**Hand-over after the visit: cell holder for the spectrophotometer family**

The customer builds laboratory spectrophotometers and wants a multi-position cuvette holder rack, as a fitting and a spare. Operators run one blank and three samples, all at the same light path, and change path between runs. About 5,000 a year. Mid-priced: cost matters, but not ahead of repeatable readings.

**Given by the cells and the instrument**
- Cells are 12.5 mm wide and 45 mm high; their length is the path plus 2.5 mm. Paths: 5, 10, 20, 30, 40 and 50 mm.
- The slide steps 16 mm per cell. The cell's foot must be 5.3 mm above the deck.
- The beam is 7 mm wide, centred 8.5, 15 or 20 mm above the cell's foot.
- Two dowels, 4 and 3 mm in diameter, stand 3 mm proud and 48 mm apart across the beam.
- The thumb clamps take a foot 71 mm wide and 5 mm high, with at least 1.5 mm of flat ledge at each side.
- The bay is 65 mm long along the beam.

**Targets**
- Cells upright within 0.5 degree, and unmoved by slide steps of up to 1 g.
- Cells go in and out with 2 N at most, leaving the path setting in place. At least 6 mm of cell stands clear, front and back, for the fingers.
- Path changed by hand, without tools.
- Nothing rubs the middle 7 mm of a cell's clear faces.
- No stray light between neighbouring cells.
- Off and on again without tools, one way round only, each cell position returning within 0.2 mm across the beam.
- A 1 ml spill at one cell stays in the holder.
- 80 g at most, empty.
- Used at 5 to 50 °C. Rinsed in water and mild detergent, wiped briefly with 70% ethanol or dilute bleach. Never sterilised.

**Design reasoning**

**What the brief fixes**

Four cells at 16 mm pitch leave 3.5 mm between neighbours, so any adjustment must work along the beam. The heaviest cell that a spring will hold is the 40 mm one (the 50 mm cell is decision 2). It has about 14 g of glass and, three quarters full, 13 g of liquid. A 1 g step therefore pushes it with 0.27 N. The spring must hold that, yet let the cell out with 2 N.

**1. One cross divider sets all four paths**

All four cells share a path, so one part can set them together. A box with four channels has five rows of notches, and a divider drops into one row.
- A fixed rear stop with loose spacers would need up to 20 blocks for the paths from 5 to 40 mm, all easy to lose.
- A slider in each channel means four settings that can disagree.

Every sprung cell stands against the front of its channel, so only its back moves. The notch centres lie 5.2 mm behind the cell's back, at 16.1, 21.1, 31.1, 41.1 and 51.1 mm from the front edge of the rim.

**2. The 50 mm cell stands without a spring**

A sixth row would lie at 61.1 mm. With half a notch and the same 3 mm end wall, the box becomes 65.6 mm long at the rim and 66.2 mm at its foot. The bay has 65 mm. So the 50 mm cell stands between the end walls with the divider out, and the box is 60.1 mm long. The price is 0.3 mm of end play.

**3. Straight ribs in a drafted channel**

A moulded channel 30.7 mm deep needs draft. At 0.5 degree a side, its walls alone would let a cell lean 0.9 degree. Four narrow ribs without draft therefore form each seat: two in front and one on each side, with polished crests so that they release from the core. The side ribs are 12.7 mm apart from the floor to the lead-in. A cell has 0.2 mm of play over 29.5 mm of height, which is 0.4 degree.

The front ribs stand 5.6 mm either side of centre, beside the cell's 10 mm clear width. The end wall is relieved between its lands, so the clear face touches nothing there. A 0.6 mm lead-in opens each mouth.

**4. Plastic leaves press the cell forward**

Each channel has a clip with two leaves that slope forward at 7 degrees. Their crests are 10 mm apart and, when centred, bear beside the clear width. They stand 1.25 mm into the cell's space. The divider gives about 0.3 mm of that, and the leaves bend about 1 mm.
- Force: about 1 N for both leaves, an estimate to be tested.
- Root stress: 0.5 N × 17.9 mm / (2.26 × 1.6² / 6 mm³) = 9 MPa, against a yield stress of about 40 MPa for ABS.

The leaves taper in width and thickness, so the stress halfway down is about the same. A steel leaf would take less room, but it could not be welded to a plastic bar and would need its own fixing.

**5. The divider must stay when a cell is drawn out**

The divider and clips weigh about 4 g, too little to resist the leaves' friction. The grooves have to grip it.

Its legs fit the grooves closely only down to a knee 11 mm below the notch floors. The cell pushes 7.8 mm below that knee, so the divider cocks by about 1 degree. It then bears on the knee behind and on the notch edge in front, 13.7 mm higher. The reactions are 1.57 and 0.57 times the cell's push, 2.1 times in all. At equal friction the grooves hold twice what the cell drags. If the legs fitted down to their feet, the push would fall between the two bearings, whose sum would only equal it.

With the cells out, the divider lifts freely. Its feet narrow by 0.7 mm on every side to find the grooves.

**6. Light openings and spills**

Each end wall has a 10 × 25 mm window per channel. The divider's legs have openings 8 mm wide, the narrowest place on the light path. Black partitions separate the channels.

The floor is closed, so each channel is a tray, 3.1 mm deep to the window sill. A flat floor would leave room for only about 0.9 ml around a 30 mm cell, 0.5 ml at 40 mm and 0.1 ml at 50 mm. The floor therefore sinks by 2.2 mm between two ledges that carry the cells, and a spill runs beneath them through the gaps at their ends. The sunken part is 9.2 mm wide and 53.5 mm long, which adds about 1.0 ml. In the outer channels, a low boss keeps 1.7 mm of plastic over each dowel socket.

**7. The foot**

A 4.1 mm round hole and a 3.1 mm slot, both 3.3 mm deep, take the two unlike dowels, so the holder goes on one way only. The slot runs across the beam and absorbs error in the dowels' pitch. Low flanges meet the clamps.

**8. Black ABS, injection moulded**

The parts need about 45 cm³ of material: 47 g in ABS, about 120 g in aluminium, which is over the limit. ABS welds to itself and should stand the listed cleaning, if ethanol does not craze the loaded leaves. At 5,000 bodies and 20,000 clips a year, moulds should pay for themselves against machining eight windows and twenty pairs of grooves in every body.

**What each mould asks**
- **Body:** parted at its base. The core forms the walls and channels, the cavity forms the cored underside, and two slides form the windows. Windows taper 5 degrees and end within the wall's relief, so flash cannot stand on a land.
- **Divider:** moulded flat, so that leg openings and peg holes draw along its thickness. The gate is on the back of the grip lip.
- **Spring clip:** moulded flat and parted along its back, with two pegs and a weld ridge. It is separate because a leaf in front of a leg would trap the mould.

There are no bought parts. The cells are the user's and the dowels belong to the slide.

**Order of assembly**
1. Trim gates and flash, above all in windows and notches.
2. Set four clips in the divider by their pegs, leaves down, and weld them ultrasonically.
3. Lower the divider into the first row, clips forward.
4. Try a gauge cell in every channel and row, then blow clean and bag.

**Check against the brief**
- Four cells at 16 mm pitch, foot at 5.3 mm, six paths: met.
- 7 mm beam at three heights: met, 8 mm clear from 4.7 to 25 mm above the cell's foot. With divider and holder at one end of their play, 3.7 mm is left beside the beam's centre, which needs 3.5 mm.
- Upright within 0.5 degree: met at nominal sizes, 0.4 degree. The margin is thin: another 0.06 mm of play, from a wide seat or a narrow cell, would use it up. The seat's tolerance must be set against the customer's narrowest cell.
- Unmoved at 1 g: to be tested for 5 to 40 mm cells. Two faces at 1 N and a friction of 0.2 hold 0.4 N against 0.27 N. Missed for the 50 mm cell, which can shift 0.3 mm along and 0.2 mm across the beam. Before release, each channel must get a slim spring behind that cell, for which the box can grow into the bay's spare 4.9 mm; the spring's force and fixing have to be worked out.
- 2 N in and out: to be tested. At a friction of 0.35, drawing out the 40 mm cell takes 2 × 0.35 N plus 0.27 N of weight, about 1 N.
- Path setting stays in place: to be tested; the margin is 2.1 at equal friction.
- 6 mm for the fingers: met, 14.3 mm in front and 7.3 mm above the divider behind.
- Path change without tools: met.
- Middle 7 mm unrubbed: met in the seat, where the nearest contact is about 4.6 mm from centre. To be tested on the way in: a cell held too far back can touch the clip's head, 1.85 mm behind its path. The head's front must be hollowed across the middle, so that only its sides can touch.
- Stray light: to be tested.
- Off and on without tools, one way round: met.
- Return within 0.2 mm: met as drawn, 0.13 mm between extremes at the end walls. The sockets narrow to about 0.06 mm of play near the dowels' ends, which allows 0.06 mm of shift and 0.07 mm from turning. Another 0.03 mm of play in both sockets would reach the limit, so a tolerance that prevents this has still to be agreed with the moulder.
- Clamp foot: met, 71 × 5 mm with 1.9 mm of flat ledge.
- 65 mm bay: met, 60.1 mm.
- 80 g: met, about 47 g.
- 1 ml spill: met by volume, if it runs down inside the channel. The tightest case is a 50 mm cell in an outer channel, with about 0.1 ml around it and 1.0 ml beneath, 1.1 ml in all. How fast a spill runs beneath a long cell is to be tested.
- Temperature and cleaning: to be tested with cells in place, as ethanol can crack ABS under stress. Acetone and autoclaves would ruin it.
- Price: not costed; moulds, mouldings and welding have to be priced.

The model does not yet have the spring behind the 50 mm cell or the hollow in the clip's head.

Three weak spots remain. The partitions are only 1.35 mm thick between grooves, just under the notches; whether they fill and stand the divider's push is to be tested. ABS leaves also relax if cells are left in for long, so the clamping force needs a long-term test. And the ledges are 3.7 mm thick beside a sunken floor of 1.5 mm, so they may sink or warp as they cool; the first mouldings must be checked for flat ledges.

design.py (build123d, millimetres) builds the pieces and their assembly, and ends with product, the parts list, where each made piece names the folder of its shop programs. Its other words: bodies: what moves as one, the first standing still; joins: how the copies of a body hold; joints: a tree, each at 0 in the pose drawn; after: joints that move first; holds_by: the pair that keeps a setting, or hand, or load; loose: taken away before the rest moves; flexible: thin and springy; stops: copies that meet at the end of a range; order: each copy with the way it comes from, and how far; show: about six seconds of the product at work; comes_out: pulls right out; prop: only held or worked on; bends: pressed aside as the other moves; part_of: the larger machine; yearly: how many are made in a year; spec: the ratings, loads, sizes and flows of such a product.

FILE: design.py
"""Four-position cuvette holder for light paths of 5 to 50 mm."""
from math import radians, tan

from build123d import *


DRAFT = 0.5  # deep faces lean so much
EDGE_DRAFT = 1  # shallow faces

# Standard rectangular cuvette, 5 mm path
CELL_W, CELL_H, CELL_WALL, CELL_PATH = 12.5, 45, 1.25, 5
CELL_BASE, CELL_R = 1.5, 1.5  # inside bottom

# Body: sizes at the rim; its origin lies under the middle of the rim's front edge
WIDTH, LENGTH, HEIGHT, WALL, CORNER_R = 66, 59.5, 36, 2.5, 2
FLANGE_W, FLANGE_H, EDGE_R = 71, 5, 0.3
CHANNELS, PITCH, FLOOR_Z = 4, 16, 5.3  # the floor is closed: each channel is a tray that catches a spill
END_WALL = 3  # over the lands in a channel's corners
SUMP_W, SUMP_DEPTH, SUMP_FLOOR = 9.2, 2.2, 1.5  # the floor sinks between two ledges, to hold a spill beneath a cuvette
CAP_D, CAP_H = 7, 1.9  # boss over each dowel socket, just below the ledges
# Standard cuvette holder. Two front and two side ribs, whose polished crests have no draft, stand a cuvette square
SEAT_W, SEAT_Y = 12.7, 3.4  # between the side ribs, and to the front ribs
SEAT_RIB_W, FRONT_RIB_X, SIDE_RIB_Y = 0.8, 5.6, 7.5  # the front ribs bear beside the cuvette's window
LEAD, LEAD_H = 0.6, 1.2  # lead-in from each mouth to its seat
RELIEF_W, FRONT_RELIEF, REAR_RELIEF = 10, 0.6, 0.3  # between the lands
LEDGE, LEDGE_DROP = 0.2, 1.8  # across the rear relief
WINDOW_W, WINDOW_H, WINDOW_R, WINDOW_Z = 10, 25, 2.5, 20.6
WINDOW_DRAFT = 5  # a window ends within the relief, so that no flash stands on a land
OVERRUN = 0.6  # of a window's core, past both faces of the wall
PATHS = (5, 10, 20, 30, 40)  # a 50 mm cuvette stands unsprung between the end walls, with the divider out
STATION_GAP = 5.2  # from a cuvette's back to the middle of its notch
NOTCH_W, NOTCH_DEPTH, GROOVE_SPAN = 3, 3, 14.7
RIB, BOSS_D = 1.5, 9  # cored underside
# The holder is set on two ISO 2338 dowels of the instrument's slide, whose thumb clamps hold its flanges down
DOWEL_D, KEY_DOWEL_D, DOWEL_PITCH = 4, 3, 48  # unlike, so that it goes on one way only
SOCKET_PLAY, SOCKET_DEPTH, SOCKET_SLOT, SOCKET_LEAD = 0.1, 3.3, 1, 0.5  # their blind hole and slot

# Divider: its origin is the middle of the face that lies on the notch floors
BAR_T, BAR_H = 2.7, 10
LIP, LIP_H, LIP_SLOPE = 1, 1.3, 5
STEP, STEP_Z = 0.2, 6.1
LEG_W, LEG_L = 14.2, 27  # the legs run in the grooves
FOOT_LEAD, FOOT_CORNER = 0.7, 1.2  # each foot narrows so much on all four sides, to find its groove
# The legs' faces bear only down to their knees, well above the clips' crests. A cuvette therefore cocks the divider
# in its grooves, which then hold it with twice the friction that drags it up as the cuvette is drawn out
KNEE_DROP = 11
APERTURE_W, APERTURE_R, SILL = 8, 1.5, 2.5  # beam opening in each leg

# Spring clip: its origin is the middle of the top edge of its back
CLIP_Z = 6.7  # above the divider's origin
CLIP_W, CLIP_T, CLIP_SLOPE, SHOULDER_R = 12.4, 2, 7, 0.6
HEAD_H, SLOT_W, SLOT_DROP, SLOT_R = 4.6, 3.3, 1.9, 0.4
THROAT_W, FORK_W, FORK_DROP = 6.6, 7.8, 7.6
ROOT_T, CREST_T, CREST_DROP, BLEND_R = 1.6, 1.1, 26.5, 4  # the leaves taper, for an even stress
CREST_GAP = CELL_W - 2 * CELL_WALL  # the crests bear on the cuvette's side walls only
TAIL_W = 12.1  # over both tails, clear of the channel's walls
TAIL_L, TAIL_SLOPE = 3.5, 35  # the tails turn back and land on the legs as an overload stop
PEG_D, PEG_L, PEG_PITCH, PEG_DROP = 1.8, 1.4, 8, 3.2  # two pegs square the clip for welding
PEG_PLAY, PEG_HOLE_L = 0.05, 1.7  # their blind holes
# An energy director, which the ultrasonic weld melts into the bar, is drawn as moulded
RIDGE_L, RIDGE_W, RIDGE_H, RIDGE_DROP = 11, 0.8, 0.4, 1.2


def run(height, angle):
    """How far a face that leans by angle moves over height."""
    return height * tan(radians(angle))


CHANNEL_X = [(i - (CHANNELS - 1) / 2) * PITCH for i in range(CHANNELS)]
STATION_Y = [SEAT_Y + path + 2 * CELL_WALL + STATION_GAP for path in PATHS]
NOTCH_Z = HEIGHT - NOTCH_DEPTH
BASE_L = LENGTH + 2 * run(HEIGHT, DRAFT)
BASE = Plane((0, LENGTH / 2, 0))
MIDDLE = Plane.XZ.offset(-LENGTH / 2)
DEPTH = HEIGHT - FLOOR_Z
FLOOR_RUN = run(DEPTH, DRAFT)  # each wall stands so much further in at the floor
CHANNEL_W, CHANNEL_L = SEAT_W + 2 * FLOOR_RUN, LENGTH - 2 * END_WALL
SEAT_L = LENGTH - END_WALL - FLOOR_RUN - SEAT_Y
REACH = CLIP_T + run(CREST_DROP, CLIP_SLOPE)  # free, to the crest's corner; a cuvette bends the leaves back 1 with 1 N

# Rear faces as (y, z), from the top down
LEG_BACK = [(BAR_T / 2, 0), (BAR_T / 2 - run(KNEE_DROP, DRAFT), -KNEE_DROP),
            (BAR_T / 2 - run(LEG_L, DRAFT) - FOOT_LEAD, -LEG_L)]
DIVIDER_BACK = [(BAR_T / 2 + LIP, BAR_H), (BAR_T / 2 + LIP, BAR_H - LIP_H),
                (BAR_T / 2, BAR_H - LIP_H - run(LIP, LIP_SLOPE)), *LEG_BACK]
CLIP_BACK = [(0, 0), (0, -HEAD_H), (ROOT_T - CLIP_T - run(FORK_DROP, CLIP_SLOPE), -FORK_DROP),
             (CREST_T - REACH, -CREST_DROP), (CREST_T - REACH + run(TAIL_L, TAIL_SLOPE), -CREST_DROP - TAIL_L)]


def sides(part, plane):
    """The faces of an extrusion that stand on its sketch plane."""
    return part.faces() - part.faces().filter_by(plane)


def channel_room():
    """One channel, with a relief at each end, a pair of grooves at each station and four seating ribs."""
    top, rim = BASE.offset(HEIGHT), Plane((0, 0, HEIGHT), z_dir=(0, 0, -1))
    with BuildPart() as room:
        with BuildSketch(top):
            Rectangle(CHANNEL_W, CHANNEL_L)
            with Locations((0, (REAR_RELIEF - FRONT_RELIEF) / 2)):
                Rectangle(RELIEF_W, CHANNEL_L + FRONT_RELIEF + REAR_RELIEF)
            with Locations([(0, y - LENGTH / 2) for y in STATION_Y]):
                Rectangle(GROOVE_SPAN, NOTCH_W)
        extrude(amount=-DEPTH)
        draft(sides(room, rim), rim, DRAFT)
        with BuildSketch(top), Locations((0, CHANNEL_L / 2)):
            Rectangle(RELIEF_W, 2 * (REAR_RELIEF + LEDGE))
        extrude(amount=-LEDGE_DROP, taper=DRAFT)

        # Each rib is drawn on its crest and runs back into the wall
        for side in (-1, 1):
            for x, y, back in (FRONT_RIB_X, SEAT_Y, (0, -1, 0)), (SEAT_W / 2, SIDE_RIB_Y, (side, 0, 0)):
                with BuildSketch(Plane((side * x, y, FLOOR_Z), x_dir=Vector(0, 0, 1).cross(Vector(back)), z_dir=back)):
                    Trapezoid(SEAT_RIB_W, DEPTH, 90 - DRAFT, align=(Align.CENTER, Align.MIN))
                extrude(amount=LEAD, mode=Mode.SUBTRACT)

        # Lead-in
        for drop, flare in (0, LEAD), (LEAD_H, 0):
            with BuildSketch(Plane((0, SEAT_Y + SEAT_L / 2, HEIGHT - drop))):
                Rectangle(SEAT_W + 2 * flare, SEAT_L + 2 * flare)
        loft()
    return room.part


def window_room():
    """One front window, from just outside the wall to just past the lands."""
    mouth = Plane((0, -OVERRUN, WINDOW_Z), x_dir=(1, 0, 0), z_dir=(0, 1, 0))
    with BuildPart() as room:
        with BuildSketch(mouth):
            RectangleRounded(WINDOW_W, WINDOW_H, WINDOW_R)
        extrude(amount=END_WALL + 2 * OVERRUN)
        draft(sides(room, mouth), mouth, WINDOW_DRAFT)
    return room.part


def underside_room():
    """Four pockets between two crossed ribs, and a dowel socket in each of two bosses."""
    with BuildPart() as room:
        with BuildSketch(BASE):
            RectangleRounded(FLANGE_W - 2 * WALL, BASE_L - 2 * WALL, CORNER_R)
            Rectangle(RIB, BASE_L, mode=Mode.SUBTRACT)
            Rectangle(FLANGE_W, RIB, mode=Mode.SUBTRACT)
            with GridLocations(DOWEL_PITCH, 0, 2, 1):
                Circle(BOSS_D / 2, mode=Mode.SUBTRACT)
        extrude(amount=FLOOR_Z - SUMP_DEPTH - SUMP_FLOOR, taper=EDGE_DRAFT)
        for flare, depth, taper in (0, SOCKET_DEPTH, DRAFT), (SOCKET_LEAD, 2 * SOCKET_LEAD, 45):
            with BuildSketch(BASE):
                with Locations((-DOWEL_PITCH / 2, 0)):
                    Circle((DOWEL_D + SOCKET_PLAY) / 2 + flare)
                with Locations((DOWEL_PITCH / 2, 0)):
                    SlotCenterToCenter(SOCKET_SLOT, KEY_DOWEL_D + SOCKET_PLAY + 2 * flare)
            extrude(amount=depth, taper=taper)
    return room.part


def make_body():
    channel, window, underside = channel_room(), window_room(), underside_room()
    with BuildPart() as body:
        # Side flanges and box
        with BuildSketch(BASE):
            RectangleRounded(FLANGE_W, BASE_L, CORNER_R)
        extrude(amount=FLANGE_H, taper=DRAFT)
        fillet(body.edges().group_by(Axis.Z)[-1], EDGE_R)
        with BuildSketch(BASE):
            RectangleRounded(WIDTH + 2 * run(HEIGHT, DRAFT), BASE_L, CORNER_R)
        extrude(amount=HEIGHT, taper=DRAFT)
        fillet(body.edges().group_by(Axis.Z)[-1], EDGE_R)

        # Channels, with a window at each end
        with GridLocations(PITCH, 0, CHANNELS, 1):
            add([channel, window, window.mirror(MIDDLE)], mode=Mode.SUBTRACT)

        # Sunken floors, open to the reliefs at both ends, and a boss over each dowel socket
        with BuildSketch(BASE.offset(FLOOR_Z)):
            with Locations((0, (REAR_RELIEF - FRONT_RELIEF) / 2)), GridLocations(PITCH, 0, CHANNELS, 1):
                Rectangle(SUMP_W, CHANNEL_L)
        extrude(amount=-SUMP_DEPTH, taper=EDGE_DRAFT, mode=Mode.SUBTRACT)
        with BuildSketch(BASE.offset(FLOOR_Z - SUMP_DEPTH)), GridLocations(DOWEL_PITCH, 0, 2, 1):
            Circle(CAP_D / 2)
        extrude(amount=CAP_H, taper=EDGE_DRAFT)

        # A row of notches at each station, with broken edges
        with BuildSketch(Plane.YZ):
            with Locations([(y, HEIGHT) for y in STATION_Y]):
                Trapezoid(NOTCH_W, NOTCH_DEPTH, 90 - DRAFT, align=(Align.CENTER, Align.MIN), rotation=180)
                Trapezoid(NOTCH_W + 2 * EDGE_R, 2 * EDGE_R, 45, align=(Align.CENTER, Align.MIN), rotation=180)
        extrude(amount=WIDTH, both=True, mode=Mode.SUBTRACT)

        # Cored underside and dowel sockets
        add(underside, mode=Mode.SUBTRACT)
    return body.part


def make_divider():
    front = -BAR_T / 2
    back = Plane.XZ.offset(front - LIP)
    with BuildPart() as divider:
        # Outline: a comb of four legs, each with its beam opening
        foot = LEG_W / 2 - run(LEG_L, DRAFT) - FOOT_LEAD
        half = [(LEG_W / 2, 0), (LEG_W / 2 - run(LEG_L - FOOT_CORNER, DRAFT), FOOT_CORNER - LEG_L), (foot, -LEG_L)]
        with BuildSketch(back):
            Rectangle(WIDTH, BAR_H, align=(Align.CENTER, Align.MIN))
            with GridLocations(PITCH, 0, CHANNELS, 1):
                Polygon(*[(-x, z) for x, z in half], *half[::-1], align=None)
                RectangleRounded(APERTURE_W, LEG_L - SILL, APERTURE_R, align=(Align.CENTER, Align.MAX), mode=Mode.SUBTRACT)
        extrude(amount=BAR_T + LIP)
        draft(sides(divider, back), back, DRAFT)

        # Section: grip lip, stepped bar, and legs that follow the grooves to the knee and then narrow to a wedge
        with BuildSketch(Plane.YZ) as section:
            Polygon((front + STEP, BAR_H), (front + STEP, STEP_Z), (front, STEP_Z),
                    *[(-y, z) for y, z in LEG_BACK], *DIVIDER_BACK[::-1], align=None)
            fillet(section.vertices().group_by(Axis.Y)[-1].sort_by(Axis.X)[0], EDGE_R)
        extrude(amount=WIDTH, both=True, mode=Mode.INTERSECT)

        # Blind holes for the clips' pegs
        with BuildSketch(Plane.XZ.offset(-front)):
            with Locations([(x, CLIP_Z - PEG_DROP) for x in CHANNEL_X]), GridLocations(PEG_PITCH, 0, 2, 1):
                Circle((PEG_D + PEG_PLAY) / 2)
        extrude(amount=-PEG_HOLE_L, taper=EDGE_DRAFT, mode=Mode.SUBTRACT)
    return divider.part


def make_spring_clip():
    length = CREST_DROP + TAIL_L
    with BuildPart() as clip:
        # Outline: a fork whose two leaves narrow to the crest and leave the cuvette's window clear
        with BuildSketch(Plane.XZ) as fork:
            Polygon((-CLIP_W / 2, 0), (-TAIL_W / 2, -length), (TAIL_W / 2, -length), (CLIP_W / 2, 0), align=None)
            half = [(SLOT_W / 2, -SLOT_DROP), (SLOT_W / 2, -HEAD_H), (THROAT_W / 2, -HEAD_H),
                    (FORK_W / 2, -FORK_DROP), (CREST_GAP / 2, TAIL_L - CREST_DROP), (CREST_GAP / 2, -length)]
            Polygon(*[(-x, z) for x, z in half], *half[::-1], align=None, mode=Mode.SUBTRACT)
            fillet(fork.vertices().filter_by_position(Axis.Y, -HEAD_H, -SLOT_DROP), SLOT_R)
        extrude(amount=REACH)
        draft(sides(clip, Plane.XZ), Plane.XZ, DRAFT)

        # Section: head, sloping leaf and tail, blended at root and crest
        with BuildSketch(Plane.YZ) as section:
            Polygon((-CLIP_T, 0), (-REACH, -CREST_DROP), (run(TAIL_L, TAIL_SLOPE) - REACH, -length),
                    *CLIP_BACK[::-1], align=None)
            fillet(section.vertices().filter_by_position(Axis.Y, -CREST_DROP, -FORK_DROP), BLEND_R)
            fillet(section.vertices().group_by(Axis.Y)[-1].sort_by(Axis.X)[0], SHOULDER_R)
        extrude(amount=CLIP_W, both=True, mode=Mode.INTERSECT)

        # Pegs, and the ridge across the top of the head, where the leaves' moment pulls
        with BuildSketch(Plane.XZ):
            with Locations((0, -PEG_DROP)), GridLocations(PEG_PITCH, 0, 2, 1):
                Circle(PEG_D / 2)
        extrude(amount=-PEG_L, taper=EDGE_DRAFT)
        with BuildSketch(Plane.YZ), Locations((0, -RIDGE_DROP)):
            Polygon((0, -RIDGE_W / 2), (RIDGE_H, 0), (0, RIDGE_W / 2), align=None)
        extrude(amount=RIDGE_L / 2, both=True)
    return clip.part


def make_cuvette():
    """Its origin is the middle of the bottom edge of its front face."""
    with BuildPart() as cuvette:
        Box(CELL_W, CELL_PATH + 2 * CELL_WALL, CELL_H, align=(Align.CENTER, Align.MIN, Align.MIN))
        with BuildSketch(Plane.XZ.offset(-CELL_WALL)), Locations((0, CELL_BASE)):
            RectangleRounded(CELL_W - 2 * CELL_WALL, CELL_H + CELL_R, CELL_R, align=(Align.CENTER, Align.MIN))
        extrude(amount=-CELL_PATH, mode=Mode.SUBTRACT)
    return cuvette.part


DIVIDER_Y = STATION_Y[0]
CELL_AT = (CHANNEL_X[-1], SEAT_Y, FLOOR_Z)  # it stands flat on the floor's ledges, against the front ribs

if __name__ == "__main__":
    clip = make_spring_clip()
    assembly = Compound(children=[
        Location((0, 0, 0)) * make_body(),  # Body-1
        Location((0, DIVIDER_Y, NOTCH_Z)) * make_divider(),  # Divider-1
        *[Location((x, DIVIDER_Y - BAR_T / 2, NOTCH_Z + CLIP_Z)) * clip for x in CHANNEL_X],  # Spring clip
        Location(CELL_AT) * make_cuvette(),  # Cuvette-1
    ])

CLIPS = [f"Spring clip-{i + 1}" for i in range(CHANNELS)]
CELL_OUT, DIVIDER_OUT = 65, 38  # lifts that clear everything
CELL_GRIP = [CHANNEL_X[-1], SEAT_Y + CELL_WALL + CELL_PATH / 2, FLOOR_Z + CELL_H - 4]
BAR_GRIP = [0, DIVIDER_Y, NOTCH_Z + BAR_H - 2]
CELL_RUBS = [[CLIPS[-1], "Cuvette-1"], ["Body-1", "Cuvette-1"]]

product = {
    "name": "Four-position cuvette holder, 5 to 50 mm path",
    "yearly": 5000,
    "part_of": "spectrophotometer",
    "pieces": {
        "Body": {"folder": "body", "material": "ABS", "finish": "#2b2b2c plastic"},
        "Divider": {"folder": "divider", "material": "ABS", "finish": "#2b2b2c plastic"},
        # The clip's front has a fine mould texture, drawn smooth
        "Spring clip": {"folder": "spring_clip", "material": "ABS", "finish": "#323233 plastic", "flexible": True},
        "Cuvette": {"bought": "quartz cuvette, 5 mm path, 12.5 x 7.5 x 45", "material": "quartz glass",
                    "finish": "clear", "grams": 4.5, "prop": True},
    },
    "bodies": {"holder": ["Body-1"], "divider": ["Divider-1", *CLIPS], "cuvette": ["Cuvette-1"]},
    "joins": [[clip, "Divider-1", "weld"] for clip in CLIPS],
    "joints": [
        {"name": "cuvette", "type": "slide", "on": "holder", "moves": "cuvette", "at": list(CELL_AT),
         "axis": [0, 0, 1], "range": [0, CELL_OUT], "loose": True},
        # The divider rests on the notch floors; on its way it is in the hand.
        # Once out, it goes into any of the five stations, of which only the first is a joint
        {"name": "divider", "type": "slide", "on": "holder", "moves": "divider", "at": [0, DIVIDER_Y, NOTCH_Z],
         "axis": [0, 0, 1], "range": [0, DIVIDER_OUT], "comes_out": True, "holds_by": "hand", "after": {"cuvette": CELL_OUT}},
    ],
    "stops": [{"joint": "cuvette", "at": 0, "between": ["Cuvette-1", "Body-1"]},
              {"joint": "divider", "at": 0, "between": ["Divider-1", "Body-1"]}],
    # All four clips are drawn free, so the loaded one's leaves lie in the cuvette by what they and the divider give
    "bends": [[CLIPS[-1], "Cuvette-1"]],
    "order": [
        {"put": ["Body-1"]},
        {"group": "divider", "steps": [{"put": ["Divider-1"]}, {"put": CLIPS, "from": [0, -1, 0], "travel": 8}]},
        {"put": ["@divider"], "from": [0, 0, 1], "travel": DIVIDER_OUT},
        {"put": ["Cuvette-1"], "from": [0, 0, 1], "travel": CELL_OUT},
    ],
    "show": [{"move": {"cuvette": CELL_OUT}, "seconds": 1.5}, {"move": {"divider": DIVIDER_OUT}, "seconds": 1.5},
             {"move": {"divider": 0}, "seconds": 1.5}, {"move": {"cuvette": 0}, "seconds": 1.5}],
    "spec": {
        "size": [FLANGE_W, round(BASE_L), None],
        "mates": [["Body-1", "cuvette holder"]],
        "wetted": ["Cuvette-1"], "meets": ["water", "ethanol", "bleach"], "range_c": [5, 50],
        "acts": [
            {"act": "draw cuvette out", "joint": "cuvette", "from": 0, "to": 35, "grip": "Cuvette-1", "at": CELL_GRIP,
             "hold": "Body-1", "by": CELL_RUBS, "source": "worked",
             "curve": [[0, 0.8], [1, 0.75], [9, 0.75], [11, 0.5], [19, 0.05], [35, 0.05]]},
            {"act": "lift divider out", "joint": "divider", "from": 0, "to": DIVIDER_OUT, "grip": "Divider-1", "at": BAR_GRIP,
             "hold": "Body-1", "by": ["weight", ["Divider-1", "Body-1"]], "source": "worked",
             "curve": [[0, 0.04], [DIVIDER_OUT, 0.04]]},
            {"act": "seat divider", "joint": "divider", "from": DIVIDER_OUT, "to": 0, "grip": "Divider-1", "at": BAR_GRIP,
             "hold": "Body-1", "by": ["weight", ["Divider-1", "Body-1"]], "source": "worked",
             "curve": [[DIVIDER_OUT, -0.04], [0, -0.04]]},
            {"act": "push cuvette in", "joint": "cuvette", "from": 35, "to": 0, "grip": "Cuvette-1", "at": CELL_GRIP,
             "hold": "Body-1", "by": CELL_RUBS, "source": "worked",
             "curve": [[35, -0.05], [19, -0.05], [10, 0.8], [9, 0.65], [0, 0.65]]},
            {"act": "lift", "mate": "bench", "from": 0, "to": 50, "grip": "Body-1", "at": [0, LENGTH / 2, HEIGHT / 2],
             "by": ["weight"], "source": "worked", "curve": [[0, 0.5], [50, 0.5]]},
        ],
    },
}
